We hire out catering equipment for fairs, weddings and shop promotions, and customers now ask for a machine that draws names and pictures in hard candy. We need a desktop sugar printer that survives new hands every weekend, and we would take 300 a year.

1. It draws with molten sugar on our stock baking mats, 210 x 310 mm. The drawing area is at least 170 x 150 mm, and the outlet lifts at least 30 mm clear of the mat.
2. It lays a strand 1.5 mm thick at 80 mm/s. Closed outlines meet within 0.5 mm.
3. One filling is 0.2 kg of melted sugar, and it can be topped up without taking the machine apart. It works at up to 180 °C and is ready within 30 minutes of switching on.
4. A full machine standing idle must not drip on the work.
5. It runs from a 220 V socket and draws no more than 300 W.
6. With its leads and plugs it fits a space 650 mm wide, 700 mm deep and 480 mm high, at every position of its moving parts. One person carries it, so it weighs no more than 16 kg.
7. The public stands close. No driven part may press on a finger with more than 100 N, one button must stop both motion and heating, and hot surfaces that a hand can brush are covered.
8. Whatever touches sugar is fit for food and can be cleaned between hires with hot water, hex keys and a spanner.
9. The work surface carries 2 kg, since people will put things on it.
10. Stallholders have no computer at hand: drawings are loaded and started at the machine.
11. Worn or broken parts are replaced in our own workshop with hand tools.
12. The works cost should stay under 900 US dollars at this volume.

## Design

**What the sugar asks for**

A 1.5 mm strand has a section of 1.77 mm², so 80 mm/s needs 141 mm³/s. At about 1.5 g/cm³, 0.2 kg of melt is 133 ml, or nearly 16 minutes of unbroken drawing. Heating 0.2 kg of sugar and roughly 0.15 kg of aluminium pot by 150 K takes about 80 kJ. A 150 W heater made for 230 V gives 137 W at 220 V, so the bare minimum is 10 minutes. That leaves room for losses inside the half hour, and half of the 300 W for everything else.

There are three ways to push the melt. Air pressure needs a sealed pot, which must be vented for every top-up. A piston in a 40 mm bore needs 106 mm of stroke and a hot sliding seal, and it too must be opened to refill. An auger works in an open pot, so I take that. Its motor then occupies the top of the head, and filling goes through a hinged lid in the front, 56 x 45 mm.

**What moves**

The bed could travel under a fixed beam. That moves little mass, but it shakes soft strands and puts a drive slot under the work, where sugar falls. I let the gantry travel instead. Its posts run in two slots whose inner edges lie 40 mm or more outside the mat, under silicone flaps. The price is mass: about 6 kg moves front to back, and 2.3 kg sideways.

At 1 m/s² those masses need 6 N and 2.3 N, plus the drag of wipers, flaps and looms. A 0.42 N m stepper on a 20-tooth pulley of 2 mm pitch moves 40 mm a turn. I rate each belt at 26 N. The pulley's pitch radius is 6.37 mm, so a stalled motor pulls 0.42 / 0.00637 = 66 N, which is under the finger limit. One full step is 0.2 mm, so microstepping should close an outline within 0.5 mm.

Two Y belts could fall out of step. I use one, clamped under the middle of a 398 mm tie bar that joins both posts below the deck. Each end of the tie rides on one long block on a 12 mm rail. The posts are 12.7 x 44.45 mm aluminium bar. A 26 N sideways pull sways the beam by about 0.02 mm if the post ends hold firm.

The X rail carries two blocks, 46 mm apart. The nozzle hangs 149 mm in front of it, so head, arm and Z motor twist it with about 2.7 N m. Across the 12 mm rail that is some 220 N, shared by two blocks rated at 3.72 kN. Strength is no issue; the roll stiffness of a single rail is the weaker point.

Z uses a Tr8 x 2 screw, which holds the head without current. At full current its motor could press with nearly 400 N: 0.42 x 2π / 0.002 x 30% efficiency. A fixed resistor caps its driver at 0.2 A of the motor's 1.7 A, which leaves 396 x 0.2 / 1.7 = 47 N to lift 15 N of head and sugar.

**The hot head**

The pot is turned from 6061 with an inside radius of 27 mm, and holds about 0.15 litre around the auger. It hangs in an aluminium sleeve on a PTFE ring. A second PTFE ring overhangs its rim, so spills run back into the pot and not down to the heater. An insulating wrap and a silicone dome cover the heated part.

The stainless auger's flight is 11.6 mm across and turns in a 12 mm PTFE liner, so no metal rubs on metal. I expect about 60 mm³ a turn after backflow. The motor's 150 rpm then gives 150 mm³/s against 141, which is a thin margin. At full current it could press on a finger at the bottom of the pot with 0.42 x 2π / 0.008 = 330 N, so a fixed resistor caps its driver at 0.4 A of 1.7 A: 330 x 0.4 / 1.7 = 78 N. That leaves 0.1 N m. Pressing out 60 mm³ a turn takes only 0.001 N m even at 1 bar, and the rest is for the seal and the drag of the melt. Heat slackens the liner's press fit, so a lip of the pot's own metal is staked over it. The liner is therefore renewed together with the pot.

A full pot presses with 1500 x 9.81 x 0.095 = 1.4 kPa. A 5 mm ball closes a 4 mm seat above the nozzle, and its spring holds it shut up to about 6 kPa. Standing sugar stays in, and the auger pushes the ball open.

**Mains, controls and leads**

The screen, stop button and jog rocker sit on a 40 degree panel, with a card slot in the side wall. I would like the heater's controller there too, but it reaches 65 mm deep. Even at the top of the slope there is only about 59 mm to the floor behind its lower edge. It goes into a separate box on the right, with the heater relay and a small air pump that flushes the room above the auger's bearing. The stop button holds one relay, which feeds the motor drivers, the pump, the heater relay's control current and the coil of a stop relay. The heater relay is solid-state and can fail closed, so the mechanical stop relay, behind the front of the box, breaks the heater's live lead as well. A 216 °C thermal fuse under the pot stands behind that.

Leads from the base to the gantry lie flat where they roll in upright loops of about 20 mm radius below the deck, then climb grooves in the posts. The heater's leads and the air line hang in a free loom from the box to the head. Inside the base, mains runs sheathed and clipped apart from the signal leads. Shell, deck, floor, box, slider and pot are earthed.

**Making 300 a year for 900 dollars**

A mould for the base might cost 30,000 dollars, or 100 dollars a machine in the first year. So covers, trays and brackets are laser-cut and bent sheet, and structural pieces come from stock bar, block or plate, milled where they mate. Most round head parts are turned, and the drip cup and motor shroud are printed in PA12. Only the levelling wheels and the silicone dome have moulds. Motors, rails, belts, supply, screen and heater are catalogue parts, which also suits a hire workshop.

**Building and servicing it**

The floor tray is fitted out first, then the rails, tie and posts. The right rail bed is tightened last, where the gantry has drawn it parallel. Beam and carriage follow. The shell slides on from the front, and the deck with its sprung bed slides in from the rear and comes out the same way. The head is built on the bench and lands on two dowels. For washing, two screws, two plugs and the air line free the cap with its auger, and the nozzle unscrews.

**Check against the brief**

1. Met: the nozzle covers 197 x 180 mm of the mat and lifts 40 mm above it. The mat overhangs the 235 mm bed by about 40 mm at the front.
2. The axes have the force for 80 mm/s. Feed rate, with the feed motor held to 0.4 A, and closing error are to be tested. There are no encoders, so a lost step goes unnoticed.
3. Capacity and topping up are met. Warm-up time and holding 180 °C are to be tested.
4. To be tested. The valve has a fourfold margin on pressure, but the melt below its ball is held only by surface tension in the 1.5 mm bore, and very thin melt at 180 °C purges slowly against the spring.
5. 220 V is met; the 300 W is to be tested with a wattmeter.
6. Size is met without the screen of point 7: about 580 x 650 x 420 mm with leads and the head raised, allowing 100 mm behind the base for the mains plug and its cord. Mass is estimated at 14 to 15 kg without it, which may leave only 1 kg for the screen and all else still to be added, so the whole is to be weighed. X and Y have no brakes, so they need strapping in the van. The heater box stands loose beside the base, tied only by its leads, so a bracket must join the two before one person can carry them.
7. Force is met by calculation: 66 N on the belts, 47 + 15 = 62 N under the head with its weight, and 78 N at the auger, whose lid has no interlock. If grease lifts the Z screw from 30% to 45%, its 47 N become 70 N, or 85 N with the weight. At 0.3 A that would be 120 N, so the cap is a resistor and not a setting. The stop button is met, even if the heater relay fails closed, since the stop relay also breaks the heater's live lead. If the button's own relay sticks, neither motion nor heating stops and only the mains switches are left, so a second relay, with its contact in series, must be added. Covering is missed at the nozzle's last 7 mm, which must stay bare; the outside temperatures of the dome and of the bare sleeve above it are to be tested. A clear hinged screen round the work must keep hands off the nozzle; its clearance to the gantry, and its swing and weight within the limits of point 6, are to be worked out.
8. Partly met: auger and nozzle come out, but the pot stays wired and is flushed in place. Plugs in its leads must let it come off with its sleeve; how the heater stays dry is to be worked out. Food-contact tests are to be done.
9. Met: the bed springs are preloaded to about 72 N together, so 2 kg in the middle doesn't press them further; plate and carrier flex a little and return. At a corner the bed dips and comes back.
10. Met with the touch screen and memory card.
11. Met with hand tools and a bench vice, which presses the auger's bearing and seal into the cap, except that pot, liner and cemented heater are changed as one. When the shell is refitted, the Y motor must be plugged in first, because the screen's lead can reach its socket. Whether the machine survives new hands every weekend isn't shown, and needs a trial with untrained users and van journeys.
12. Not costed. Bent sheet, stock bar, catalogue parts and only two moulds serve it.

**Next**

1. Work out and draw the bracket of point 6, the screen and second relay of point 7, and for point 8 the plugs and a way to keep the heater dry, which the model that follows doesn't have yet.
2. Try them all, along with the two capped drivers and the stop relay, and do the tests left open in points 2 to 5, 7, 8 and 11: they hold up release.
3. Weigh and cost the machine with them.

design.py (build123d, millimetres) builds the pieces and their assembly, and ends with product, the parts list, where each made piece names the folder of its shop programs. Its other words: bodies: what moves as one, the first standing still; joins: how the copies of a body hold; joints: a tree, each at 0 in the pose drawn; stops: copies that meet at the end of a range; couples: gears, screws, belts and cables; springs: their two ends; cables: drawn only; order: each copy with the way it comes from, and how far; show: about six seconds of the product at work; bends: pressed aside as the other moves; carries: the load of its use; yearly: how many are made in a year; spec: the ratings, loads, sizes and flows of such a product; drives: what moves each axis; tools: tool points with their payload; unit: two parts of one bought reducer or screw. Part 1 of 4:

FILE: design.py
"""Desktop sugar printer: a travelling gantry draws molten sugar on a silicone mat from a heated pot with an auger."""
import math
from functools import cache
from typing import NamedTuple

from build123d import *


UP, DOWN, LEFT, RIGHT, FRONT, BACK = (0, 0, 1), (0, 0, -1), (-1, 0, 0), (1, 0, 0), (0, -1, 0), (0, 1, 0)
ON, UNDER = (Align.CENTER, Align.CENTER, Align.MIN), (Align.CENTER, Align.CENTER, Align.MAX)
SIDES = (-1, 1)
PITCH = {2: 0.4, 3: 0.5, 4: 0.7, 5: 0.8, 8: 1.25}  # ISO metric coarse
CLEAR = {2: 2.4, 3: 3.4, 4: 4.5, 5: 5.5}
CLINCH = {3: (4.2, 6.3, 1.5), 4: (5.4, 7.9, 2)}  # self-clinching nuts: hole, body, height
M3_SEAT = (6.5, 3)  # counterbore for an M3 cap screw
DOWEL_D, DOWEL_L, DOWEL_IN = 3, 12, 6  # ISO 2338 m6
DOWEL_TIGHT, DOWEL_SLIP, DOWEL_HOLE = DOWEL_D - 0.02, DOWEL_D + 0.03, DOWEL_IN + 1


class Holes(NamedTuple):
    """Like holes: their mouths, the way in, diameter and depth; a tapped hole's depth is that of its thread."""
    at: list
    into: tuple
    d: float
    depth: float
    tapped: bool = False
    blind: bool = False
    reamed: bool = False
    seat: tuple = ()  # counterbore: diameter, depth
    sink: float = 0  # countersink diameter


class Clip(NamedTuple):
    """A P-clip: its cable, the band's width and thickness, its rubber lining, and its screw with the distance to it."""
    d: float
    width: float
    t: float
    rubber: float
    screw: int
    reach: float

    @property
    def axis(self):
        return self.d / 2 + self.rubber + self.t


def polar(r, angle, z=0):
    return (r * math.cos(math.radians(angle)), r * math.sin(math.radians(angle)), z)


def grid(dx, dy, x=0, y=0, z=0):
    return [(x + i * dx / 2, y + j * dy / 2, z) for i in SIDES for j in SIDES]


def row(pitch, count):
    return [pitch * (k - (count - 1) / 2) for k in range(count)]


def radial(r, angles, heights, d, depth, **kind):
    return [Holes([polar(r, a, z) for z in heights], polar(-1, a), d, depth, **kind) for a in angles]


# ---- Bought motion parts
class Guide(NamedTuple):
    width: float
    rail_h: float
    pitch: float
    sink: float
    height: float
    gap: float
    block_w: float
    block_l: float
    steel_l: float
    along: float
    across: float
    deep: float


MGN12H = Guide(12, 8, 25, 4.5, 13, 3, 27, 45.4, 32.4, 20, 20, 3.5)
MGN9H = Guide(9, 6.5, 20, 3.5, 10, 2, 20, 39.9, 29.9, 16, 15, 3)
MOTOR_W, MOTOR_L, MOTOR_HOLES, MOTOR_PILOT, MOTOR_CORNER = 42.3, 40, 31, 22, 4.5  # NEMA 17
MOTOR_CAP, MOTOR_PLUG_Z, MOTOR_PLUG_SIZE, SHAFT_D, SHAFT_L, FLAT = 8, -33, (8, 16, 6), 5, 24, 0.5  # JST PH six-way, plugged in
LEAD_D, LEAD, LEAD_L, NUT_BARREL, NUT_CIRCLE, NUT_FLANGE_T = 8, 2, 100, 10.2, 16, 3.5  # Tr8 x 2
BELT_PITCH, BELT_W, BELT_BACK, BELT_LAND, PULLEY_TEETH = 2, 6, 0.376, 0.254, 20  # GT2
PULLEY_R = PULLEY_TEETH * BELT_PITCH / (2 * math.pi)
STOP_D, STOP_H, SHOULDER_W, SHOULDER_H = 8, 10, 2, 1.5  # each long rail is pushed against a milled shoulder
FAN_W, FAN_T, FAN_HOLES, FAN_BORE, GUARD_T = 40, 25, 32, 37.4, 1.5
CABLE_CLIP, LEAD_CLIP, LOOM_CLIP = Clip(7, 10, 1.2, 0, 4, 11.5), Clip(4, 10, 1.2, 0, 4, 10), Clip(9, 12, 0.8, 1.5, 5, 13)

# ---- Axes: the nozzle as drawn, and the travel from there
HEAD_X, HEAD_Y, TIP_Z = 126, 277, 138
X_RANGE, Y_RANGE, Z_RANGE = (-196, 4), (-160, 20), (-10, 30)

# ---- Base
BASE_W, BASE_D, DECK_Z, FOOT_H, LIP_Z, SLOPE = 420, 545, 85, 8, 23, 40
SHELL_T, SHELL_SKIRT = 1.21, 16
DECK_Y = (DECK_Z - LIP_Z) / math.tan(math.radians(SLOPE))
PANEL = Location((0, 0, LIP_Z), (SLOPE, 0, 0))  # the sloping face: y runs up it
SCREEN_AT, SCREEN_W, SCREEN_H, SCREEN_HOLES, SCREEN_BACK = (146, 50), 105, 61, (113.6, 71.6), 10.6
BUTTON_AT, JOG_AT = (42.5, 72), (42.5, 31)
BUTTON_D, JOG_CUT, LIT_CUT, INLET_CUT = 19, (13.5, 8.5), (19.4, 13), (47.5, 27.5)
CARD_Y, CARD_Z, CARD_OUT, CARD_SLOT = -17, -12.2, 10, (26, 3)  # SD card, behind the screen
SCREEN = PANEL * Location((*SCREEN_AT, -SHELL_T))
SEAM_Y, SEAM_GAP, DECK_DRAWN = 109, 0.3, 120  # behind this seam the deck is a plate of its own; drawn back so far, it uncovers its earth stud
DECK_SLOT_W, DECK_FLANGE_H, DECK_FLANGE_Y = 16, 10, (126, 536)  # the posts run in slots under the flaps
DECK_LEDGE_W, DECK_LEDGE_Y, DECK_LEDGE_T = 408, (78, 121), 2.28
FLAP_X, FLAP_W, FLAP_STUCK, FLAP_T = 165, 36, 13.4, 1
FLAP_LIFT = [(SEAM_Y, 8), (290, 8), (330, 14), (360, 28), (385, 52), (400, 76), (411, 90), (461, 90), (476, 82), (490, 68)]  # y, degrees
FLOOR_T, FLOOR_PLAY, FLOOR_SIDE_H, FLOOR_SIDE_Y, REAR_H = 1.9, 0.1, 22, 70, 70.5
LEDGE_W, LEDGE_Y, LEDGE_Z = 20, 486, DECK_Z - SHELL_T - 0.4  # two ledges on the rear wall shut the slots from below
FLOOR_Z = FOOT_H + FLOOR_T
FLOOR_X, REAR_Y = BASE_W / 2 - SHELL_T - FLOOR_PLAY, BASE_D - SHELL_T - FLOOR_PLAY
STIFFENER_W, STIFFENER_H, STIFFENER_Y = 22, 11, (SEAM_Y - 12, 525)  # their noses hook under the shell
SILL, SILL_L, LIP_SCREWS_X, SILL_SCREWS_X = 9.525, 400, (-186, 0, 186), (-170, -60, 60, 170)
SILL_AT = (0, SHELL_T + SILL / 2, FLOOR_Z + SILL / 2)
SIDE_SCREWS_Y, SIDE_SCREWS_Z, REAR_SCREWS_X, REAR_SCREWS_Z = (110, 370, 510), 22, (-140, 40, 140), 73
FEET = grid(370, 470, y=275, z=FOOT_H)
INLET_AT, BASE_FAN_AT, BASE_GLAND_AT = (-85, REAR_Y, 42), (80, REAR_Y, 42), (-135, REAR_Y, 26)
SUPPLY_AT, SUPPLY_SIZE, SUPPLY_HOLES = (-80, 145, FLOOR_Z), (215, 115, 30), (150, 50)
FLOOR_EARTHS = [(-100, 478, FOOT_H), (-172, 218, FOOT_H), (-55, 216, FOOT_H)]  # a stud each for the inlet, the shell and the deck
SHELL_EARTH_AT, DECK_EARTH_AT = (SHELL_T - BASE_W / 2, 175, 56), (-40, 140, DECK_Z - SHELL_T)
VENT_SIZE, VENTS = (4, 40), [(x - 70, 50) for x in row(10, 14)]
BOARD_SIZE, BOARD_CORNER, BOARD_T, BOARD_HOLES, BOARD_AT = (130, 100), 3, 1.6, (120, 90), (118, 150, FOOT_H + 8)
BOARD_PLUGS = {"supply": (-58, -24), "y home": (-49, 43), "y motor": (-35, 43), "left riser": (-8, 43), "right riser": (24, 43), "base fan": (45, 43),
               "button": (-40, -43), "jog": (-24, -43), "screen": (-6, -43)}

# ---- Bed
BED_X, BED_Y, BED_W, PLATE_T, BED_SCREWS = 37.5, 224, 235, 3.04, 170
PILLAR_H, PILLARS, CARRIER_HUB, CARRIER_ARM = 20, 90, 110, 26
SPRING_D, SPRING_WIRE, SPRING_FITTED, SPRING_FREE, SPRING_COILS = 8, 0.9, 12, 16, 4
CARRIER_Z = DECK_Z + PILLAR_H
SPRING_Z = CARRIER_Z + PLATE_T
BED_Z = SPRING_Z + SPRING_FITTED + 0.8 + 3.2  # over the washer and the lock nut
LEVELLING_L = 40
BED_GIVE = BED_Z + PLATE_T - LEVELLING_L - DECK_Z  # until the screws meet the deck
WHEEL_D, WHEEL_T, WHEEL_POINTS, WHEEL_SCALLOP, WHEEL_WAIST = 60, 8, 7, 28, 25
WHEEL_WALL, WHEEL_STAR, WHEEL_HUB, WHEEL_BORE, DRAFT = 2.4, (22.6, 29), 9, 5.04, 0.6
LEAN = math.tan(math.radians(DRAFT))
MAT_W, MAT_L, MAT_T, MAT_CORNER, MAT_Y = 210, 310, 0.8, 20, 221

# ---- Gantry
POST_X, POST_Y, POST_T, POST_W, POST_SCREWS, POST_GROOVE = 191, 436, 12.7, 44.45, 20, (8, 7.5)  # stock bar, 1/2 x 1 3/4 inch
POST_EYE_D, POST_EYE_Z = 4, 212  # the posts hang by this hole in the anodising bath
POST_DOWEL_Y, DATUM_PINS = 2, row(30, 2)  # dowels carry the tie's direction up to the spine, and two pins square the tie on the left block
BED_H, BED_T, Y_RAIL_X, BED_SCREWS_Y = 20, 15.875, 165, (-87.5, 12.5, 87.5)  # rail beds
Y_RAIL_L, Y_RAIL_Y = Y_RANGE[1] - Y_RANGE[0] + MGN12H.block_l, POST_Y + sum(Y_RANGE) / 2
Y_RAIL_HOLES, Y_STOPS, BED_L = row(MGN12H.pitch, 9), row(Y_RAIL_L + STOP_D, 2), 248
BAR_T, TIE_L = 7.938, 398
TIE_Z = FLOOR_Z + BED_H + MGN12H.height
# Each riser is a flat cable that rolls in an upright loop between two clamps, and is sleeved into a round bundle elsewhere
RISER_D, RISER_X, RIBBON_W, RIBBON_T, RIBBON_FIXED_Y, RIBBON_MOVING_Y = CABLE_CLIP.d, 128, 20, 1.6, 349, -14
RIBBON_CLAMP, RIBBON_SCREWS, LOOP_Y = (38, 10, 4), row(28, 2), 324  # the loop's radius stays 20, and its centre rolls from 244 to 334
RISER_LANE, CORD_LANE, CORD_CROSS_Y, MOTOR_LANE, FAN_LANE = 80, 36, 440, 54, 194  # where the fixed cables lie on the floor
CABLE_CLIPS = [Location((x, y, FLOOR_Z), (0, 0, turn)) for x, y, turn in ((-RISER_LANE, 330, 180), (RISER_LANE, 330, 0), (-25, CORD_CROSS_Y, 90), (CORD_LANE, 400, 180), (CORD_LANE, 262, 180))]
LEAD_CLIPS = [Location((x, y, FLOOR_Z), (0, 0, turn)) for x, y, turn in ((MOTOR_LANE, 300, 0), (MOTOR_LANE, 490, 0), (FAN_LANE, 400, 180))]
BEAM_L, BEAM_D, BEAM_H, BEAM_Y, BEAM_Z, BEAM_T, BEAM_SLOT = 454, 135, 65, 419.5, 242, 0.91, (324, 76)
BEAM_FLOOR_H, BEAM_SCREW_Z, BEAM_SCREWS = 15, 4.5, [(0, -1), (-200, 1), (0, 1), (200, 1)]  # x, side
BEAM_FLOOR_Z, BEAM_FLOOR_D = BEAM_Z + BEAM_FLOOR_H, BEAM_D - 2 * (BEAM_T + FLOOR_PLAY)
POST_Z = TIE_Z + BAR_T
POST_L = BEAM_FLOOR_Z - FLOOR_T - POST_Z
SOCKET_AT, SOCKET_D = (BEAM_L / 2, 375, 283), 16  # GX16
GROMMET_D, BEAM_GROMMET_AT, RISER_Y = 14, (100, BEAM_Y + BEAM_D / 2, 280), 469
STRAP_W, STRAP_T, LEFT_LOOM_D, RIGHT_LOOM_D = 2.5, 1, 9.5, 9
SPINE_W = 34.925  # stock bar, 1 3/8 inch
X_BLOCKS = row(46, 2)
X_RAIL_L = X_RANGE[1] - X_RANGE[0] + X_BLOCKS[1] - X_BLOCKS[0] + MGN12H.block_l
X_RAIL_AT = (HEAD_X + sum(X_RANGE) / 2, POST_Y - POST_SCREWS / 2, BEAM_FLOOR_Z + BED_H)
X_RAIL_HOLES, X_STOPS = row(MGN12H.pitch, 12), row(X_RAIL_L + STOP_D, 2)

# ---- Belt drives, alike on X and Y: x runs from motor to idler, y from the motor's face to the belt
BRACKET_T, BRACKET_R, BRACKET_FOOT, BRACKET_SCREW_Y = 2.28, 1.5, 21, 15
AXLE_Z = BED_H + MGN12H.height - PULLEY_R - BELT_BACK
BRACKET_W, BRACKET_SCREWS_X, BRACKET_SLOT, MOTOR_BRACKET_H, IDLER_BRACKET_H, IDLER_W = 44, row(27, 2), 9, 47.5, 39, 9.4
HOME_X, HOME_Z, HOME_HOLES, HOME_T = -15.2, 30, row(9.5, 2), 6.4
HOME_PRESSED = 8.7  # lever to fixing holes at the end stop: the switch trips at 9.1 and bottoms at 8.3
BELT_Y = BRACKET_T + 1 + IDLER_W / 2
X_SPAN, Y_SPAN, X_BELT_Y = 330, 280, 402.5
Y_DRIVE, X_DRIVE = Location((-BELT_Y, 510, FLOOR_Z), (0, 0, -90)), Location((-138, X_BELT_Y - BELT_Y, BEAM_FLOOR_Z))
Y_IDLER, X_IDLER = Y_DRIVE * Location((Y_SPAN, 0, 0)), X_DRIVE * Location((X_SPAN, 0, 0))
CLAMP_L, CLAMP_W, CLAMP_T, CLAMP_SCREWS = 22, 19.05, 6.35, row(13, 2)
CLAMP_WAY, CLAMP_GROOVE, CLAMP_TEETH = (6.6, 0.6), (1.4, 7.6, 1.4), row(BELT_PITCH, 10)

# ---- Carriage and Z slide, measured from the nozzle's axis
CARRIAGE_Z = X_RAIL_AT[2] + MGN12H.height
CARRIAGE_W, CARRIAGE_Y, CARRIAGE_T, NECK_W, NECK_L, NECK_H, NECK_SCREWS = 76, (-39, 15), 8, 17, 27, 20, (-5.5, 8.5)
NECK_DOWELS = [(-5.5, -9), (5.5, 12)]
ARM_Z, ARM_REACH, ARM_PILOT = CARRIAGE_Z + NECK_H, X_RAIL_AT[1] - HEAD_Y, MOTOR_PILOT + 0.1
ARM_OUTLINE, ARM_R = [(-30, 38.5), (39, 38.5), (39, 83), (15, 114), (15, 166), (-15, 166), (-15, 114), (-30, 83)], 7
LEAD_X, LEAD_Y, Z_RAIL_X, Z_RAIL_Y, Z_RAIL_L = 17, 60, -14, 64, 80
Z_PLATE_W, Z_PLATE_L, Z_PLATE_SCREWS, Z_PLATE_DOWELS = 31.75, 97, row(12, 2), row(24, 2)
SLIDER_H, SLIDER_X, SLIDER_Y, SLIDER_EAR_X, SLIDER_BLOCK_Z = 40, (-27, 29), (33, 72), 5, 18
SLIDER_Z = ARM_Z - Z_RANGE[1] - SLIDER_H
Z_FACE_Y = Z_RAIL_Y - MGN9H.height
Z_END = SLIDER_Z + SLIDER_BLOCK_Z + Z_RANGE[0] - MGN9H.block_l / 2 - ARM_Z  # the block's lowest edge, under the arm
Z_RAIL_MID, Z_STOP_AT = Z_END + Z_RAIL_L / 2, (-9, 0, Z_END - STOP_D / 2)
Z_RAIL_HOLES = [Z_RAIL_MID + z for z in row(MGN9H.pitch, 4)]
Z_HOME_AT = (SLIDER_X[1], 61, SLIDER_H - HOME_PRESSED)  # Z homes upward, away from the work: the arm presses a switch on the slider
SWITCH_PLATE_W, SWITCH_PLATE_Y, SWITCH_SLOT, SWITCH_SCREWS = 21, (-21, 5), 5.4, [(x, -15) for x in row(13, 2)]
SADDLE_SCREWS_Z, HEAD_EARTH_AT, LOOM_CLIP_AT = (18, 34), (14, 42, 0), (SLIDER_X[1], 30, 26)
CUP_AT, CUP_SIZE, CUP_Z, CUP_WALL, CUP_SCREWS = (0, 60), (60, 28), (-5, 8), 2, (0, 10)  # under screw, nut and rail; heights count from the Z plate's end
LOOM_T, LOOM_W, LOOM_H, LOOM_FOOT, LOOM_EYE_Z, LOOM_AT, LOOM_SCREWS = 1.52, 22, 69, 18, 59, (8, 98), [(-12, -6), (-12, 6)]

# ---- Head: heights count from the nozzle's tip, angles from +x
SLEEVE_D, SLEEVE_WALL, SLEEVE_Z, SLEEVE_EDGE = 73.025, 3.04, (67, 160), 0.8  # stock tube, 2 7/8 inch
SLEEVE_R = SLEEVE_D / 2
BORE_R, FIT, SEAT_Z = 34.25, 0.03, (99.5, 102.5)  # one bore centres cap and pot, and its shoulder sets the pot square
LID_W, LID_H, LID_T, LID_SIDE, LID_Z, LID_GAP, LID_OPENS = 56, 45, 2.28, 21, 135, 0.5, 110
STRIP_W, STRIP_H, STRIP_T, STRIP_Z, STRIP_FIELD = 50, 14, 0.4, 99.5, 12.5  # temperature strip; a field's width is an angle
HINGE_ANGLE, HINGE_SPREAD, HINGE_Z, HINGE_L, HINGE_T, HINGE_LEAF, KNUCKLE_R = 220, 13, 134, 24, 0.8, 12.5, 2
HINGE_R, HINGE_SCREWS_Z = SLEEVE_R + KNUCKLE_R + 0.3, [HINGE_Z + z for z in row(15, 2)]
KNOB_D, KNOB_T, KNOB_NECK, KNOB_H, KNOB_Z = 21, 4, 8, 14, 148
CAP_T, SPIGOT_R, SPIGOT_H, BOSS_R, BOSS_Z = 5, BORE_R - FIT, 7, 13.5, 120
CAP_Z = SLEEVE_Z[1] + CAP_T
CAP_PINS, CAP_PIN_Z = (20, 160), SLEEVE_Z[1] - 4
JOURNAL_D, BEARING_D, BEARING_W, BEARING_Z, SEAL_D, SEAL_W = 8, 16, 5, 125, 10, 4  # 688 bearing and 10 x 16 x 4 seal
CAP_ROOM_R, CAP_LAND_R, CAP_LAND, CAP_SEAT_R = 8.5, 7, 1.5, BEARING_D / 2 - 0.008
COUPLING_D, COUPLING_L, COUPLING_SOCKET, COUPLING_SCREWS = 15, 22, 10.5, (5.5, 17)
COUPLING_Z = BEARING_Z + BEARING_W
AUGER_BAR, AUGER_Z, AUGER_SHOULDER_Z, AUGER_FLAT_L = 12.7, (20.5, 139.5), 117, 8
FLIGHT_D, FLIGHT_CORE, FLIGHT_LEAD, FLIGHT_ROOT, FLIGHT_FLANK, FLIGHT_L, FLIGHT_NECK = 11.6, 8.6, 8, 5.6, 15, 27, 8  # about 60 mm3 a turn through valve and nozzle
POT_R, POT_WALL, POT_Z, POT_FLOOR_Z, COLLAR_R = 28.5, 1.5, (7, 112.5), (41.5, 44.5), 31.5
BASE_R, BASE_Z, BARREL_R, THROAT_R, SPOUT_R = 24, (31, 40), 11, 10, 8.5  # the pot's underside
BARREL_D, LINER_D, LINER_Z, LINER_FLOOR, LINER_PRESS = 12, 15, (17.5, 38.5), 1.5, 0.08
STAKE_LIP, STAKE_ROOM, STAKE_PUNCH_R = 0.5, 0.5, 8.7  # heat slackens the liner's press fit, so a lip is staked over it, with room for it to grow
POT_PINS, POT_PIN_Z, POT_PIN_L = (145, 237, 11), 109.5, 8  # the rear two lie where a key passes the Z slider
RING_Z, RING_LIP, POT_SEAL = (107, 115.5), (26.5, 1.5), (62, 3.5)  # the O-ring under the ring is squeezed 21%
NOZZLE_AF, NOZZLE_HEX_Z, NOZZLE_THREAD, NOZZLE_PITCH, NOZZLE_L, NOZZLE_BORE, NOZZLE_TIP, NOZZLE_CONE = 14.287, 3.5, 12, 1, LINER_Z[0], 1.5, 2.4, 43  # 9/16 inch hexagon
# A sprung ball in the nozzle shuts the liner's floor: it opens at 6.2 kPa, and a full pot presses with 1.4
BALL_D, VALVE_SEAT_D, VALVE_LIFT, BALL_GUIDE_D, BYPASS, BYPASS_Z, NOZZLE_WAY, NOZZLE_WAY_Z = 5, 4, 2, 5.2, (8.2, 3.4), 10, 4.2, 4.8
VALVE_SPRING_D, VALVE_WIRE, VALVE_COILS, VALVE_FREE = 3.4, 0.2, 16, 12.5
HEATER_Z, HEATER_T, WIRE_ANGLE, WIRE_Z, WIRE_HOLE, JACKET_T = (47, 97), 1.5, 40, 92, 9.5, 3
SENSOR_AT, POT_EARTH_AT, FUSE_AT = [polar(r, WIRE_ANGLE + a, BASE_Z[0]) for r, a in ((16, 0), (18, 75), (16.5, -65))]
DOME_R, DOME_WALL, DOME_Z, DOME_WAIST_Z, DOME_DEPTH, DOME_LIP, DOME_MOUTH_R, DOME_LINE = 38.2, 2.5, (7, 83), 54, 49, 0.8, 10, (59, 0.2)
BEAD_Z, BEAD_H = (77, 80), 0.6  # a bead in the dome lies in a groove of the sleeve, and holds when heat slackens the silicone
PORT_R, PORT_ANGLES, BARB_HEX, BARB_L, BARB_THREAD = 31.1, (206, 334), 6, 8, 4.5
AIR_WAY_D, AIR_WAY_Z, AIR_EXIT = 3.5, 156.5, 120  # air from both ports flushes the bearing's room, cools the motor's shaft and leaves at the rear
HOSE_D, HOSE_BORE, HOSE_LEAN, HOSE_SPLAY, HOSE_KNEE = 8, 4, 20, 20, 7.5
SHROUD_W, SHROUD_WALL, SHROUD_Z, SHROUD_CORNER, SHROUD_TOP, SHROUD_SCREW_Z = 50, 2, (174, 222), 5.5, 6, 201
SHROUD_TIP = (SHROUD_W - SHROUD_CORNER) / math.sqrt(2)

# ---- Heater box, measured from the middle of its underside
BOX_AT, BOX_W, BOX_D, BOX_H, BOX_T = (263, 268, 3), 97, 80, 104, 1.52
BOX_SIDE_X, BOX_REAR_Y, BOX_FLANGE, BOX_SCREW_IN = BOX_W / 2 - BOX_T - FLOOR_PLAY, BOX_D / 2 - BOX_T - FLOOR_PLAY, 17, 10.5
BOX_SCREWS = [*[((s * BOX_W / 2, y, BOX_SCREW_IN), (s, 0, 0)) for s in SIDES for y in row(52, 2)], *[((x, BOX_D / 2, BOX_H - BOX_SCREW_IN), BACK) for x in row(60, 2)]]  # place, way out
PID_AT, PID_CUT, PID_DEPTH = (17, 2), 45.3, 65  # 1/16 DIN: cut-out 45 +0.6
LIT_AT, JACK_AT = (18, -BOX_D / 2, 14), (-9, -BOX_D / 2, 15.5)
BOX_GLAND_AT, LOOM_GLAND_AT, GLAND_D, LOOM_GLAND_D = (-24, BOX_REAR_Y, 25), (-24, BOX_REAR_Y, 52), 12, 16
RELAY_AT, RELAY_HOLES, PUMP_AT, PUMP_HOLES, BOX_EARTH_AT = (12, 5.5), row(47.6, 2), (-31, 0), row(17, 2), (-30, -25)
STOP_RELAY_AT, STOP_RELAY_SIZE, STOP_FLANGE = (-27, -BOX_D / 2, 77), (24, 28, 25), (46, 1.6)  # behind the front, higher than the pump
STOP_RELAY_HOLES, STOP_RELAY_TABS = row(39, 2), [(6, y) for y in (-12, -6, 6, 12)]  # two tabs for the coil, two for the contact
BOX_VENTS, BOX_FEET = [(x + 10, -27) for x in row(7, 6)], [(-38, -19), (38, -19), (-28, 29), (28, 29)]

# ---- Holes
SILL_HOLES = [Holes([(x, -SILL / 2, 0) for x in LIP_SCREWS_X], BACK, 3, SILL, tapped=True),
              Holes([(x, 0, -SILL / 2) for x in SILL_SCREWS_X], UP, 3, SILL, tapped=True)]
RAIL_BED_HOLES = [Holes([(0, y, BED_H) for y in sorted(Y_RAIL_HOLES + Y_STOPS)], DOWN, 3, 7.5, tapped=True, blind=True),
                  Holes([(0, y, 0) for y in BED_SCREWS_Y], UP, 4, 10, tapped=True, blind=True)]
TIE_HOLES = [Holes([p for s in SIDES for p in grid(MGN12H.across, MGN12H.along, s * Y_RAIL_X, 0, BAR_T)], DOWN, CLEAR[3], BAR_T, seat=M3_SEAT),
             Holes([(x, 0, BAR_T) for x in CLAMP_SCREWS], DOWN, CLEAR[3], BAR_T, seat=M3_SEAT),
             Holes(grid(2 * POST_X, POST_SCREWS, z=BAR_T), DOWN, CLEAR[5], BAR_T), Holes([(s * RISER_X + x, RIBBON_MOVING_Y, BAR_T) for s in SIDES for x in RIBBON_SCREWS], DOWN, 4, BAR_T, tapped=True),
             Holes([((MGN12H.block_w + DOWEL_D) / 2 - Y_RAIL_X, y, BAR_T) for y in DATUM_PINS], DOWN, DOWEL_TIGHT, BAR_T, reamed=True),
             Holes([(s * POST_X, POST_DOWEL_Y, BAR_T) for s in SIDES], DOWN, DOWEL_SLIP, BAR_T, reamed=True)]
POST_HOLES = [*[Holes([(0, y, z) for y in row(POST_SCREWS, 2)], into, 5, 14, tapped=True, blind=True) for z, into in ((0, UP), (POST_L, DOWN))],
              *[Holes([(0, POST_DOWEL_Y, z)], into, DOWEL_TIGHT, DOWEL_HOLE, blind=True, reamed=True) for z, into in ((0, UP), (POST_L, DOWN))],
              Holes([(POST_T / 2, 0, POST_EYE_Z - POST_Z)], LEFT, POST_EYE_D, POST_T)]
SPINE_HOLES = [Holes(grid(2 * POST_X, POST_SCREWS, z=BED_H), DOWN, CLEAR[5], BED_H),
               Holes([(X_RAIL_AT[0] + x, X_RAIL_AT[1] - POST_Y, BED_H) for x in sorted(X_RAIL_HOLES + X_STOPS)], DOWN, 3, 7.5, tapped=True, blind=True),
               Holes([(s * POST_X, POST_DOWEL_Y, BED_H) for s in SIDES], DOWN, DOWEL_SLIP, BED_H, reamed=True)]
IDLER_BRACKET_HOLES = [Holes([(HOME_X, 0, HOME_Z + z) for z in HOME_HOLES], BACK, 2, BRACKET_T, tapped=True)]
CLAMP_HOLES = [Holes([(0, y, 0) for y in CLAMP_SCREWS], DOWN, 3, CLAMP_T, tapped=True)]
CARRIAGE_HOLES = [Holes([p for x in X_BLOCKS for p in grid(MGN12H.along, MGN12H.across, x, 0, CARRIAGE_T)], DOWN, CLEAR[3], CARRIAGE_T, seat=M3_SEAT),
                  Holes([(0, X_BELT_Y - X_RAIL_AT[1] + y, CARRIAGE_T) for y in CLAMP_SCREWS], DOWN, CLEAR[3], CARRIAGE_T, seat=M3_SEAT),
                  Holes([(0, y, NECK_H) for y in NECK_SCREWS], DOWN, 5, 11, tapped=True, blind=True),
                  Holes([(x, y, NECK_H) for x, y in NECK_DOWELS], DOWN, DOWEL_TIGHT, DOWEL_HOLE, blind=True, reamed=True)]
ARM_HOLES = [Holes(grid(MOTOR_HOLES, MOTOR_HOLES, LEAD_X, LEAD_Y), UP, CLEAR[3], BAR_T, seat=(M3_SEAT[0], 3.8)),
             Holes([(Z_RAIL_X + x, Z_RAIL_Y + BAR_T / 2, 0) for x in Z_PLATE_SCREWS], UP, CLEAR[4], BAR_T),
             Holes([(0, ARM_REACH + y, 0) for y in NECK_SCREWS], UP, CLEAR[5], BAR_T),
             Holes([(LOOM_AT[0] + x, LOOM_AT[1] + y, 0) for x, y in LOOM_SCREWS], UP, 3, BAR_T, tapped=True),
             Holes([(x, ARM_REACH + y, 0) for x, y in NECK_DOWELS] + [(Z_RAIL_X + x, Z_RAIL_Y + BAR_T / 2, 0) for x in Z_PLATE_DOWELS], UP, DOWEL_SLIP, BAR_T, reamed=True),
             Holes([(0, X_BELT_Y - HEAD_Y + y, 0) for y in CLAMP_SCREWS], UP, CLEAR[3], BAR_T)]  # a key reaches the belt clamp through these
Z_PLATE_HOLES = [Holes([(0, 0, z) for z in Z_RAIL_HOLES] + [Z_STOP_AT], BACK, 3, BAR_T, tapped=True),
                 Holes([(x, BAR_T / 2, 0) for x in Z_PLATE_SCREWS], DOWN, 4, 10, tapped=True, blind=True),
                 Holes([(x, BAR_T / 2, 0) for x in Z_PLATE_DOWELS], DOWN, DOWEL_TIGHT, DOWEL_HOLE, blind=True, reamed=True),
                 Holes([(x, BAR_T / 2, -Z_PLATE_L) for x in CUP_SCREWS], UP, 3, 7, tapped=True, blind=True)]
SWITCH_PLATE_HOLES = [Holes([(x, 0, BRACKET_T) for x in HOME_HOLES], DOWN, 2, BRACKET_T, tapped=True)]
SLIDER_HOLES = [Holes([(x, SLIDER_Y[0], z) for x, z, _ in grid(MGN9H.across, MGN9H.along, Z_RAIL_X, SLIDER_BLOCK_Z)], BACK, CLEAR[3], Z_FACE_Y - SLIDER_Y[0], seat=(M3_SEAT[0], 15.5)),
                Holes([(0, SLEEVE_R, z) for z in SADDLE_SCREWS_Z], BACK, 4, 10, tapped=True, blind=True),
                Holes(grid(NUT_CIRCLE / math.sqrt(2), NUT_CIRCLE / math.sqrt(2), LEAD_X, LEAD_Y), UP, 3, 8, tapped=True, blind=True),
                Holes([(LEAD_X, LEAD_Y, 0)], UP, NUT_BARREL + 0.2, SLIDER_H),
                Holes([HEAD_EARTH_AT], UP, 4, 9, tapped=True, blind=True),
                Holes([Vector(LOOM_CLIP_AT) + (0, LOOM_CLIP.reach, 0)], LEFT, LOOM_CLIP.screw, 10, tapped=True, blind=True),
                Holes([Vector(Z_HOME_AT) + (0, y, z) for y, z in SWITCH_SCREWS], LEFT, 3, 5, tapped=True, blind=True)]
SLEEVE_HOLES = [*radial(SLEEVE_R, POT_PINS, [POT_PIN_Z], 3, SLEEVE_WALL, tapped=True), *radial(SLEEVE_R, CAP_PINS, [CAP_PIN_Z], CLEAR[3], SLEEVE_WALL),
                *radial(SLEEVE_R, [HINGE_ANGLE - HINGE_SPREAD], HINGE_SCREWS_Z, 2, SLEEVE_WALL, tapped=True),
                *radial(SLEEVE_R, [90], [SLIDER_Z - TIP_Z + z for z in SADDLE_SCREWS_Z], CLEAR[4], SLEEVE_WALL), *radial(SLEEVE_R, [WIRE_ANGLE], [WIRE_Z], WIRE_HOLE, SLEEVE_WALL),
                *radial(SLEEVE_R, [AIR_EXIT], [AIR_WAY_Z], AIR_WAY_D, SLEEVE_WALL)]
LID_HOLES = [*radial(SLEEVE_R, [HINGE_ANGLE + HINGE_SPREAD], HINGE_SCREWS_Z, 2, LID_T, tapped=True), *radial(SLEEVE_R, [270], [KNOB_Z], CLEAR[3], LID_T)]
KNOB_HOLES = [Holes([(0, 0, 0)], UP, 3, 7, tapped=True, blind=True)]
CAP_HOLES = [Holes([polar(MOTOR_HOLES / math.sqrt(2), a, SLEEVE_Z[1] - SPIGOT_H) for a in range(0, 360, 90)], UP, CLEAR[3], SPIGOT_H + CAP_T)]
CAP_PORTS = [Holes([polar(PORT_R, a, CAP_Z) for a in PORT_ANGLES], DOWN, 5, CAP_T, tapped=True, blind=True),
             *radial(SPIGOT_R, (*PORT_ANGLES, AIR_EXIT), [AIR_WAY_Z], AIR_WAY_D, SPIGOT_R - CAP_ROOM_R)]  # the sleeve shuts the outer ends of the first two
CAP_CROSS_HOLES = [*radial(SPIGOT_R, CAP_PINS, [CAP_PIN_Z], 3, 6.5, tapped=True, blind=True),
                   *radial(BOSS_R, [135], [COUPLING_Z + z for z in COUPLING_SCREWS], 5, BOSS_R - CAP_ROOM_R, tapped=True)]  # a key reaches the coupling here; then screws with food-grade thread sealant plug them
COUPLING_HOLES = radial(COUPLING_D / 2, [0], COUPLING_SCREWS[:1], 3, (COUPLING_D - JOURNAL_D) / 2, tapped=True) + radial(COUPLING_D / 2, [0], COUPLING_SCREWS[1:], 3, (COUPLING_D - SHAFT_D) / 2, tapped=True)
POT_HOLES = [*radial(COLLAR_R, POT_PINS, [POT_PIN_Z], 3.1, 2.8, blind=True),
             Holes([SENSOR_AT, FUSE_AT], UP, 3, 6, tapped=True, blind=True), Holes([POT_EARTH_AT], UP, 4, 6.5, tapped=True, blind=True)]
RING_HOLES = radial(SPIGOT_R, POT_PINS, [POT_PIN_Z], 3, SPIGOT_R - COLLAR_R, tapped=True)  # the soft ring lengthens the sleeve's threads and drags on the screws
BED_PLATE_HOLES = [Holes(grid(BED_SCREWS, BED_SCREWS, z=PLATE_T), DOWN, CLEAR[4], PLATE_T, sink=9)]


# ================================================================ Features that many pieces share
def at(point, axis=UP, x=None):
    """A place whose z runs along axis."""
    return Location(Plane(origin=point, x_dir=x, z_dir=axis))


def spot(place, *point):
    return tuple((place * Location(point)).position)


def drill(table):
    """Cuts a table of holes into the part being built."""
    for h in table:
        with Locations(*[at(p, h.into) for p in h.at]):
            with Locations((0, 0, -0.5)):
                Cylinder(h.d / 2, h.depth + (0.5 if h.blind else 1.1), align=ON, mode=Mode.SUBTRACT)
            if h.blind:
                r, deep = ((h.d - PITCH[h.d]) / 2, h.depth + 3 * PITCH[h.d]) if h.tapped else (h.d / 2, h.depth)
                Cylinder(r, deep, align=ON, mode=Mode.SUBTRACT)
                with Locations((0, 0, deep)):
                    Cone(r, 0, 0.6 * r, align=ON, mode=Mode.SUBTRACT)
            if h.seat:
                Cylinder(h.seat[0] / 2, h.seat[1], align=ON, mode=Mode.SUBTRACT)
            if h.sink:
                Cone(h.sink / 2, 0, h.sink / 2, align=ON, mode=Mode.SUBTRACT)


def bent(plane, outside, t, r):
    """The section of a bent sheet; its outside runs anticlockwise through the corners given."""
    ways = [(Vector(b) - Vector(a)).normalized() for a, b in zip(outside, outside[1:])]
    normals = [Vector(-w.Y, w.X) for w in ways]
    inside = [Vector(p) + (a + b) * (t / (1 + a.dot(b))) for p, a, b in zip(outside, normals[:1] + normals, normals + normals[-1:])]
    with BuildSketch(plane) as section:
        Polygon(*outside, *[(p.X, p.Y) for p in inside[::-1]], align=None)
        for corners, radius in ((inside, r), (outside, r + t)):
            fillet([section.vertices().sort_by_distance(Vector(p))[0] for p in corners[1:-1]], radius)
    return section.sketch


def half(*points):
    """Half the section of a round piece, as radii and heights."""
    with BuildSketch(Plane.XZ) as section:
        Polygon(*points, align=None)
    return section.sketch


def hexagon(flats, z=0):
    with BuildSketch(Plane.XY.offset(z)) as section:
        RegularPolygon(flats / 2, 6, major_radius=False)
    return section.sketch


def clip_screws(places, clip):
    return [place * Location((clip.reach, 0, 0)) for place in places]


def ribbon_screws(places):
    return [place * Location((x, 0, 0)) for place in places for x in RIBBON_SCREWS]


def foot_screws(drive, idler):
    """Where a belt drive's two brackets are screwed down."""
    return [place * Location((x, BRACKET_SCREW_Y, 0)) for place in (drive, idler) for x in BRACKET_SCREWS_X]


# ================================================================ Base
RIBBON_CLAMPS = [Location((s * RISER_X, y, z)) for y, z in ((RIBBON_FIXED_Y, FLOOR_Z), (POST_Y + RIBBON_MOVING_Y, POST_Z)) for s in SIDES]
FLOOR_CLIP_SCREWS = clip_screws(CABLE_CLIPS, CABLE_CLIP) + clip_screws(LEAD_CLIPS, LEAD_CLIP)
FLOOR_CLIP_NUTS = FLOOR_CLIP_SCREWS + ribbon_screws(RIBBON_CLAMPS[:2])
STIFFENERS_X = [BED_X + x for x in row(PILLARS, 2)]


def make_base_shell():
    t, bend, side = SHELL_T, 2 * SHELL_T, BASE_W / 2
    start, wall_z = DECK_Y + bend * math.tan(math.radians(SLOPE / 2)), DECK_Z - bend - 1
    wall_y = (wall_z - LIP_Z) / math.tan(math.radians(SLOPE))
    with BuildPart() as shell:
        extrude(bent(Plane.YZ, [(BASE_D, DECK_Z), (DECK_Y, DECK_Z), (0, LIP_Z), (0, FOOT_H)], t, t), side - t - 0.2, both=True)
        with Locations(*[PANEL * Location((s * side, math.hypot(DECK_Y, DECK_Z - LIP_Z) - 2.5, 0)) for s in SIDES]):
            Box(2 * bend, BASE_D, 2 * BASE_D, align=(Align.CENTER, Align.MIN, Align.CENTER), mode=Mode.SUBTRACT)  # room for the side walls' bends
        extrude(bent(Plane.XZ.offset(-BASE_D), [(side, FOOT_H), (side, DECK_Z), (-side, DECK_Z), (-side, FOOT_H)], t, t), BASE_D - start, dir=FRONT)
        with BuildSketch(Plane.YZ.offset(side - t), Plane.YZ.offset(-side)):
            Polygon((0, FOOT_H), (BASE_D, FOOT_H), (BASE_D, wall_z), (wall_y, wall_z), (0, LIP_Z), align=None)
        extrude(amount=t)
        with BuildSketch(Plane.XY.offset(DECK_Z)):
            with Locations((0, SEAM_Y)):
                RectangleRounded(2 * POST_X + DECK_SLOT_W, BASE_D, 3, align=(Align.CENTER, Align.MIN))
        extrude(amount=-t, mode=Mode.SUBTRACT)
        with BuildSketch(Plane(PANEL)):
            with Locations(SCREEN_AT):
                RectangleRounded(SCREEN_W, SCREEN_H, 1)
            with Locations(BUTTON_AT):
                Circle(BUTTON_D / 2 + 0.1)
            with Locations(JOG_AT):
                Rectangle(*JOG_CUT)
        extrude(amount=-t, mode=Mode.SUBTRACT)
        with Locations(SCREEN * Location((side - SCREEN_AT[0], CARD_Y, CARD_Z))):
            Box(4 * t, *CARD_SLOT, mode=Mode.SUBTRACT)
        drill([Holes([(x, 0, SILL_AT[2]) for x in LIP_SCREWS_X], BACK, CLEAR[3], t),
               *[Holes([(s * side, y, SIDE_SCREWS_Z) for y in SIDE_SCREWS_Y], (-s, 0, 0), CLEAR[3], t) for s in SIDES]])
    return shell.part


def make_deck_plate():
    t, side, (y0, y1) = SHELL_T, POST_X - DECK_SLOT_W / 2, DECK_FLANGE_Y
    with BuildPart() as deck:
        extrude(bent(Plane.YZ, [(BASE_D, DECK_Z - SHELL_SKIRT), (BASE_D, DECK_Z), (SEAM_Y + SEAM_GAP, DECK_Z)], t, t), side - 2 * t - 1, both=True)
        extrude(bent(Plane.XZ.offset(-y0), [(side, DECK_Z - DECK_FLANGE_H), (side, DECK_Z), (-side, DECK_Z), (-side, DECK_Z - DECK_FLANGE_H)], t, t), y1 - y0, dir=BACK)
        drill([Holes(grid(PILLARS, PILLARS, BED_X, BED_Y, DECK_Z), DOWN, CLEAR[4], t), Holes([(x, BASE_D, REAR_SCREWS_Z) for x in REAR_SCREWS_X], FRONT, CLEAR[3], t)])
    return deck.part


def make_deck_ledge():  # welded under the seam; the deck lies on it, and the stiffeners' noses pass through its notches
    with BuildPart() as ledge:
        with BuildSketch():
            with Locations((0, sum(DECK_LEDGE_Y) / 2)):
                RectangleRounded(DECK_LEDGE_W, DECK_LEDGE_Y[1] - DECK_LEDGE_Y[0], 3)
            with Locations(*[(x, STIFFENER_Y[0] - 3) for x in STIFFENERS_X]):
                RectangleRounded(STIFFENER_W + 2, SEAM_Y, 2, align=(Align.CENTER, Align.MIN), mode=Mode.SUBTRACT)
        extrude(amount=DECK_LEDGE_T)
    return ledge.part


def make_deck_stiffener():
    w = STIFFENER_W / 2
    with BuildPart() as channel:
        extrude(bent(Plane.XZ.offset(BED_Y - STIFFENER_Y[1]), [(w, -STIFFENER_H), (w, 0), (-w, 0), (-w, -STIFFENER_H)], SHELL_T, SHELL_T), STIFFENER_Y[1] - STIFFENER_Y[0], dir=FRONT)
        drill([Holes([(0, y, 0) for y in row(PILLARS, 2)], DOWN, CLEAR[4], SHELL_T)])
    return channel.part


def make_floor_tray():
    t, flat = FLOOR_T, FLOOR_X - 2 * FLOOR_T
    with BuildPart() as tray:
        extrude(bent(Plane.YZ, [(SHELL_T + FLOOR_PLAY, FOOT_H), (REAR_Y, FOOT_H), (REAR_Y, LEDGE_Z), (LEDGE_Y, LEDGE_Z)], t, t), flat - 1, both=True)
        with Locations((0, REAR_Y, FOOT_H + REAR_H)):
            Box(2 * (flat - 1 - LEDGE_W), BASE_D, REAR_H, align=ON, mode=Mode.SUBTRACT)
        for places, width in ((STIFFENERS_X, STIFFENER_W + 2), ([s * (flat - 1 - LEDGE_W - 2) for s in SIDES], 4)):
            with Locations(*[(x, REAR_Y, DECK_Z - SHELL_T - STIFFENER_H - 0.5) for x in places]):
                Box(width, 4 * t, REAR_H, align=ON, mode=Mode.SUBTRACT)  # the deck's stiffeners and flanges slide through these notches
        extrude(bent(Plane.XZ.offset(-FLOOR_SIDE_Y), [(-FLOOR_X, FOOT_H + FLOOR_SIDE_H), (-FLOOR_X, FOOT_H), (FLOOR_X, FOOT_H), (FLOOR_X, FOOT_H + FLOOR_SIDE_H)], t, t), REAR_Y - 2 * t - 1 - FLOOR_SIDE_Y, dir=BACK)
        with BuildSketch(Plane.XY.offset(FOOT_H)):
            for d, places in ((CLINCH[3][0], FEET + grid(*BOARD_HOLES, *BOARD_AT)), (CLINCH[4][0], [tuple(p.position) for p in foot_screws(Y_DRIVE, Y_IDLER) + FLOOR_CLIP_NUTS]),
                              (CLEAR[4], grid(*SUPPLY_HOLES, *SUPPLY_AT) + [(s * Y_RAIL_X, Y_RAIL_Y + y) for s in SIDES for y in BED_SCREWS_Y]),
                              (CLEAR[3], [(x, SILL_AT[1]) for x in SILL_SCREWS_X]), (4, FLOOR_EARTHS)):
                with Locations(*[p[:2] for p in places]):
                    Circle(d / 2)
            with Locations(*VENTS):
                SlotOverall(VENT_SIZE[1], VENT_SIZE[0], rotation=90)
        extrude(amount=t, mode=Mode.SUBTRACT)
        with Locations(INLET_AT):
            Box(INLET_CUT[0], 4 * t, INLET_CUT[1], mode=Mode.SUBTRACT)
        drill([Holes([BASE_FAN_AT], FRONT, FAN_BORE, t), Holes([BASE_GLAND_AT], FRONT, GLAND_D + 0.2, t),
               Holes([(x, REAR_Y, z) for x, z, _ in grid(FAN_HOLES, FAN_HOLES, BASE_FAN_AT[0], BASE_FAN_AT[2])], FRONT, CLEAR[3], t),
               Holes([(x, REAR_Y, REAR_SCREWS_Z) for x in REAR_SCREWS_X], FRONT, CLINCH[3][0], t),
               *[Holes([(s * FLOOR_X, y, SIDE_SCREWS_Z) for y in SIDE_SCREWS_Y], (-s, 0, 0), CLINCH[3][0], t) for s in SIDES]])
    return tray.part


def make_front_sill():
    with BuildPart() as sill:
        Box(SILL_L, SILL, SILL)
        drill(SILL_HOLES)
    return sill.part


def make_controller_board():
    with BuildPart() as board:
        with BuildSketch():
            RectangleRounded(*BOARD_SIZE, BOARD_CORNER)
            with Locations(*grid(*BOARD_HOLES)):
                Circle(1.6, mode=Mode.SUBTRACT)
        extrude(amount=BOARD_T)
    return board.part


# ================================================================ Bed
def make_bed_carrier():
    with BuildPart() as carrier:
        with BuildSketch() as outline:
            Rectangle(CARRIER_HUB, CARRIER_HUB)
            for turn in (45, -45):
                SlotCenterToCenter(BED_SCREWS * math.sqrt(2), CARRIER_ARM, rotation=turn)
            fillet(outline.vertices().sort_by_distance((0, 0, 0))[:8], 10)
            Circle(CARRIER_HUB / 3, mode=Mode.SUBTRACT)
            with Locations(*grid(BED_SCREWS, BED_SCREWS), *grid(PILLARS, PILLARS)):
                Circle(CLEAR[4] / 2, mode=Mode.SUBTRACT)
        extrude(amount=PLATE_T)
    return carrier.part


def make_bed_plate():
    with BuildPart() as plate:
        with BuildSketch():
            RectangleRounded(BED_W, BED_W, 2)
        extrude(amount=PLATE_T)
        drill(BED_PLATE_HOLES)
    return plate.part


def wheel_outline(z):
    inset = z * LEAN
    with BuildSketch(Plane.XY.offset(z)) as outline:
        Circle(WHEEL_D / 2 - inset)
        with PolarLocations(WHEEL_WAIST + WHEEL_SCALLOP, WHEEL_POINTS):
            Circle(WHEEL_SCALLOP + inset, mode=Mode.SUBTRACT)
    return outline.sketch


def wheel_body():
    with BuildPart() as body:
        loft([wheel_outline(z) for z in (0, WHEEL_T)], ruled=True)
    return body.part


def wheel_room():
    with BuildPart() as room:
        with BuildSketch() as hollow:
            Polygon(*[polar(WHEEL_STAR[k % 2], 180 * k / WHEEL_POINTS)[:2] for k in range(2 * WHEEL_POINTS)], align=None)
            fillet(hollow.vertices().sort_by_distance((0, 0, 0))[:WHEEL_POINTS], WHEEL_SCALLOP / 2)
            fillet(hollow.vertices().sort_by_distance((0, 0, 0))[-WHEEL_POINTS:], 1.5)
        extrude(amount=WHEEL_T - WHEEL_WALL, taper=DRAFT)
        Cone(WHEEL_HUB / 2, WHEEL_HUB / 2 + WHEEL_T * LEAN, WHEEL_T, align=ON, mode=Mode.SUBTRACT)
        fillet(room.edges().group_by(Axis.Z)[-1], 0.8)
        Cone(WHEEL_BORE / 2, WHEEL_BORE / 2 - WHEEL_T * LEAN, WHEEL_T, align=ON)  # M4 heat-set insert
    return room.part


def make_levelling_wheel():
    with BuildPart() as wheel:
        add(wheel_body())
        add(wheel_room(), mode=Mode.SUBTRACT)
    return wheel.part


def make_bed_spring():
    with BuildPart() as spring:
        Cylinder(SPRING_D / 2, SPRING_FITTED, align=ON)
        Hole(SPRING_D / 2 - SPRING_WIRE)
    return spring.part


# ================================================================ Gantry
def make_rail_bed():
    with BuildPart() as bed:
        Box(BED_T, BED_L, BED_H, align=ON)
        with Locations((-MGN12H.width / 2, 0, BED_H)):
            Box((BED_T - MGN12H.width) / 2, BED_L, SHOULDER_H, align=(Align.MAX, Align.CENTER, Align.MIN))
        drill(RAIL_BED_HOLES)
    return bed.part


def make_gantry_tie():
    with BuildPart() as tie:
        Box(TIE_L, POST_W, BAR_T, align=ON)
        drill(TIE_HOLES)
    return tie.part

def make_post():
    with BuildPart() as post:
        Box(POST_T, POST_W, POST_L, align=ON)
        with Locations((0, POST_W / 2, 0)):
            Box(POST_GROOVE[0], 2 * POST_GROOVE[1], POST_L, align=ON, mode=Mode.SUBTRACT)  # cable groove
        drill(POST_HOLES)
    return post.part


def slotted_angle(height):
    with BuildPart() as angle:
        extrude(bent(Plane.YZ, [(0, height), (0, 0), (BRACKET_FOOT, 0)], BRACKET_T, BRACKET_R), BRACKET_W / 2, both=True)
        with BuildSketch():
            with Locations(*[(x, BRACKET_SCREW_Y) for x in BRACKET_SCREWS_X]):
                SlotOverall(BRACKET_SLOT, CLEAR[4])
        extrude(amount=BRACKET_T, mode=Mode.SUBTRACT)
    return angle.part


def make_motor_bracket():  # NEMA 17 face; its slots tighten the belt
    with BuildPart() as bracket:
        add(slotted_angle(MOTOR_BRACKET_H))
        drill([Holes([(0, 0, AXLE_Z)], BACK, MOTOR_PILOT + 0.3, BRACKET_T), Holes([(x, 0, z) for x, z, _ in grid(MOTOR_HOLES, MOTOR_HOLES, 0, AXLE_Z)], BACK, CLEAR[3], BRACKET_T)])
    return bracket.part


def make_idler_bracket():  # its slots set the home switch
    with BuildPart() as bracket:
        add(slotted_angle(IDLER_BRACKET_H))
        drill([Holes([(0, 0, AXLE_Z)], BACK, 5.3, BRACKET_T), *IDLER_BRACKET_HOLES])
    return bracket.part


def make_belt_clamp():  # GT2 teeth
    with BuildPart() as clamp:
        Box(CLAMP_L, CLAMP_W, CLAMP_T, align=UNDER)
        Box(CLAMP_L, *CLAMP_WAY, align=UNDER, mode=Mode.SUBTRACT)
        with BuildSketch():
            with Locations(*[(x, 0) for x in CLAMP_TEETH]):
                SlotOverall(CLAMP_GROOVE[1], CLAMP_GROOVE[0], rotation=90)
        extrude(amount=-CLAMP_GROOVE[2], mode=Mode.SUBTRACT)
        drill(CLAMP_HOLES)
    return clamp.part


def make_beam_floor():
    t, w = FLOOR_T, BEAM_FLOOR_D / 2
    with BuildPart() as floor:
        extrude(bent(Plane.YZ, [(w, 0), (w, BEAM_FLOOR_H), (-w, BEAM_FLOOR_H), (-w, 0)], t, t), BEAM_L / 2 - 1.5, both=True)
        with BuildSketch(Plane.XY.offset(BEAM_FLOOR_H)):
            for d, places in ((CLEAR[5], grid(2 * POST_X, POST_SCREWS, y=POST_Y)), (GROMMET_D, [(s * POST_X, RISER_Y) for s in SIDES]),
                              (CLEAR[DOWEL_D], [(s * POST_X, POST_Y + POST_DOWEL_Y) for s in SIDES]),
                              (CLINCH[4][0], [tuple(p.position) for p in foot_screws(X_DRIVE, X_IDLER)])):
                with Locations(*[(p[0], p[1] - BEAM_Y) for p in places]):
                    Circle(d / 2)
        extrude(amount=-t, mode=Mode.SUBTRACT)
        drill([Holes([(x, s * w, BEAM_SCREW_Z)], (0, -s, 0), CLINCH[3][0], t) for x, s in BEAM_SCREWS])
    return floor.part


SPINE_SHOULDER_Y = X_RAIL_AT[1] - POST_Y + MGN12H.width / 2


def make_spine():
    with BuildPart() as spine:
        Box(TIE_L, SPINE_W, BED_H, align=ON)
        with Locations((0, SPINE_SHOULDER_Y, BED_H)):
            Box(TIE_L, SHOULDER_W, SHOULDER_H, align=(Align.CENTER, Align.MIN, Align.MIN))
        drill(SPINE_HOLES)
    return spine.part


def make_beam_cover():
    t, bend, x, y = BEAM_T, 2 * BEAM_T, BEAM_L / 2, BEAM_D / 2
    with BuildPart() as cover:
        extrude(bent(Plane.YZ, [(y, 0), (y, BEAM_H), (-y, BEAM_H), (-y, 0)], t, t), x - bend, both=True)
        extrude(bent(Plane.XZ, [(x, 0), (x, BEAM_H), (-x, BEAM_H), (-x, 0)], t, t), y - bend, both=True)
        with Locations(*[(0, s * (y - t / 2), 0) for s in SIDES]):
            Box(BEAM_L, t, BEAM_H - bend - 1, align=ON)  # the long walls close the corners
        with Locations(*[(s * (x - t / 2), 0, 0) for s in SIDES]):
            Box(t, BEAM_D - 2 * t - 0.4, BEAM_H - bend - 1, align=ON)
        with BuildSketch(Plane.XY.offset(BEAM_H)):
            SlotOverall(*BEAM_SLOT)
        extrude(amount=-t, mode=Mode.SUBTRACT)
        drill([Holes([(x, SOCKET_AT[1] - BEAM_Y, SOCKET_AT[2] - BEAM_Z)], LEFT, SOCKET_D + 0.2, t), Holes([(BEAM_GROMMET_AT[0], y, BEAM_GROMMET_AT[2] - BEAM_Z)], FRONT, GROMMET_D, t),
               *[Holes([(u, s * y, BEAM_SCREW_Z)], (0, -s, 0), CLEAR[3], t) for u, s in BEAM_SCREWS]])
    return cover.part


# ================================================================ Carriage and Z slide
def carriage_outline():
    with BuildSketch() as outline:
        with Locations((0, sum(CARRIAGE_Y) / 2)):
            RectangleRounded(CARRIAGE_W, CARRIAGE_Y[1] - CARRIAGE_Y[0], 1)
    return outline.sketch


def neck_outline():
    with BuildSketch() as outline:
        with Locations((0, CARRIAGE_Y[1] - NECK_L / 2)):
            RectangleRounded(NECK_W, NECK_L, 3)
    return outline.sketch


def make_x_carriage():  # MGN12H blocks
    with BuildPart() as carriage:
        extrude(carriage_outline(), CARRIAGE_T)
        extrude(neck_outline(), NECK_H)
        drill(CARRIAGE_HOLES)
    return carriage.part


def arm_outline():
    with BuildSketch() as outline:
        Polygon(*ARM_OUTLINE, align=None)
        fillet(outline.vertices(), ARM_R)
    return outline.sketch


def make_head_arm():  # NEMA 17 face
    with BuildPart() as arm:
        extrude(arm_outline(), BAR_T)
        with Locations((LEAD_X, LEAD_Y)):
            Hole(ARM_PILOT / 2)
        drill(ARM_HOLES)
    return arm.part


def make_z_plate():
    with BuildPart() as plate:
        Box(Z_PLATE_W, BAR_T, Z_PLATE_L, align=(Align.CENTER, Align.MIN, Align.MAX))
        drill(Z_PLATE_HOLES)
    return plate.part


def slider_outline():
    (x0, x1), (y0, y1) = SLIDER_X, SLIDER_Y
    with BuildSketch() as outline:
        Polygon((x0, y0), (x1, y0), (x1, y1), (SLIDER_EAR_X, y1), (SLIDER_EAR_X, Z_FACE_Y), (x0, Z_FACE_Y), align=None)
        corners = outline.vertices().sort_by_distance((SLIDER_EAR_X, Z_FACE_Y, 0))
        fillet(corners[1:], 1.5)
        fillet(outline.vertices().sort_by_distance((SLIDER_EAR_X, Z_FACE_Y, 0))[0], 7)
        Circle(SLEEVE_R, mode=Mode.SUBTRACT)  # saddle for the sleeve
    return outline.sketch


def make_z_slider():  # MGN9H block and Tr8 flange nut
    with BuildPart() as slider:
        extrude(slider_outline(), SLIDER_H)
        drill(SLIDER_HOLES)
    return slider.part


def make_switch_plate():  # its slots set the Z home switch 1 up or down
    with BuildPart() as plate:
        with BuildSketch():
            with Locations((0, sum(SWITCH_PLATE_Y) / 2)):
                RectangleRounded(SWITCH_PLATE_W, SWITCH_PLATE_Y[1] - SWITCH_PLATE_Y[0], 1.5)
            with Locations(*SWITCH_SCREWS):
                SlotOverall(SWITCH_SLOT, CLEAR[3], rotation=90, mode=Mode.SUBTRACT)
        extrude(amount=BRACKET_T)
        drill(SWITCH_PLATE_HOLES)
    return plate.part


def make_drip_cup():  # keeps the Z drive's grease off the sweets
    (z0, z1), (w, d), plate = CUP_Z, CUP_SIZE, (Align.MAX, Align.MIN, Align.MIN)
    corner = (Z_RAIL_X + Z_PLATE_W / 2 + 0.3, Z_RAIL_Y - 0.3)
    with BuildPart() as cup:
        with BuildSketch(Plane.XY.offset(z0)):
            with Locations(CUP_AT):
                RectangleRounded(w, d, 2 * CUP_WALL)
        extrude(amount=z1 - z0)
        with BuildSketch(Plane.XY.offset(z0 + CUP_WALL)):
            with Locations(CUP_AT):
                RectangleRounded(w - 2 * CUP_WALL, d - 2 * CUP_WALL, CUP_WALL)
            with Locations((corner[0], Z_RAIL_Y + 0.5)):
                Rectangle(w, d, align=plate[:2], mode=Mode.SUBTRACT)  # a pad under the plate, set back so that drops fall clear
        extrude(amount=z1 - z0, mode=Mode.SUBTRACT)
        with Locations(corner):
            Box(w, d, z1, align=plate, mode=Mode.SUBTRACT)
        drill([Holes([(Z_RAIL_X + x, Z_RAIL_Y + BAR_T / 2, z0) for x in CUP_SCREWS], UP, CLEAR[3], -z0)])
    return cup.part


def make_loom_bracket():
    with BuildPart() as bracket:
        extrude(bent(Plane.XZ, [(-LOOM_FOOT, 0), (0, 0), (0, LOOM_H)], LOOM_T, LOOM_T), LOOM_W / 2, both=True)
        fillet(bracket.edges().filter_by(Axis.X).group_by(Axis.Z)[-1], 8)
        drill([Holes([(0, 0, LOOM_EYE_Z)], LEFT, GROMMET_D, LOOM_T), Holes([(x, y, 0) for x, y in LOOM_SCREWS], UP, CLEAR[3], LOOM_T)])
    return bracket.part


# ================================================================ Head
def lid_outline(gap=0):
    """The barrel-shaped fill opening, seen from the front."""
    x, y = LID_W / 2, LID_SIDE / 2
    with BuildSketch(Plane.XZ.shift_origin((0, 0, LID_Z))) as outline:
        with BuildLine():
            for s in SIDES:
                Line((s * x, -s * y), (s * x, s * y))
                ThreePointArc((s * x, s * y), (0, s * LID_H / 2), (-s * x, s * y))
        make_face()
        fillet(outline.vertices(), 4)
        if gap:
            offset(amount=-gap)
    return outline.sketch


SLEEVE_BORE = [(BORE_R + 0.5, SLEEVE_Z[1]), (BORE_R, SLEEVE_Z[1] - 1), (BORE_R, SEAT_Z[0]), (SLEEVE_R - SLEEVE_WALL, SEAT_Z[0])]
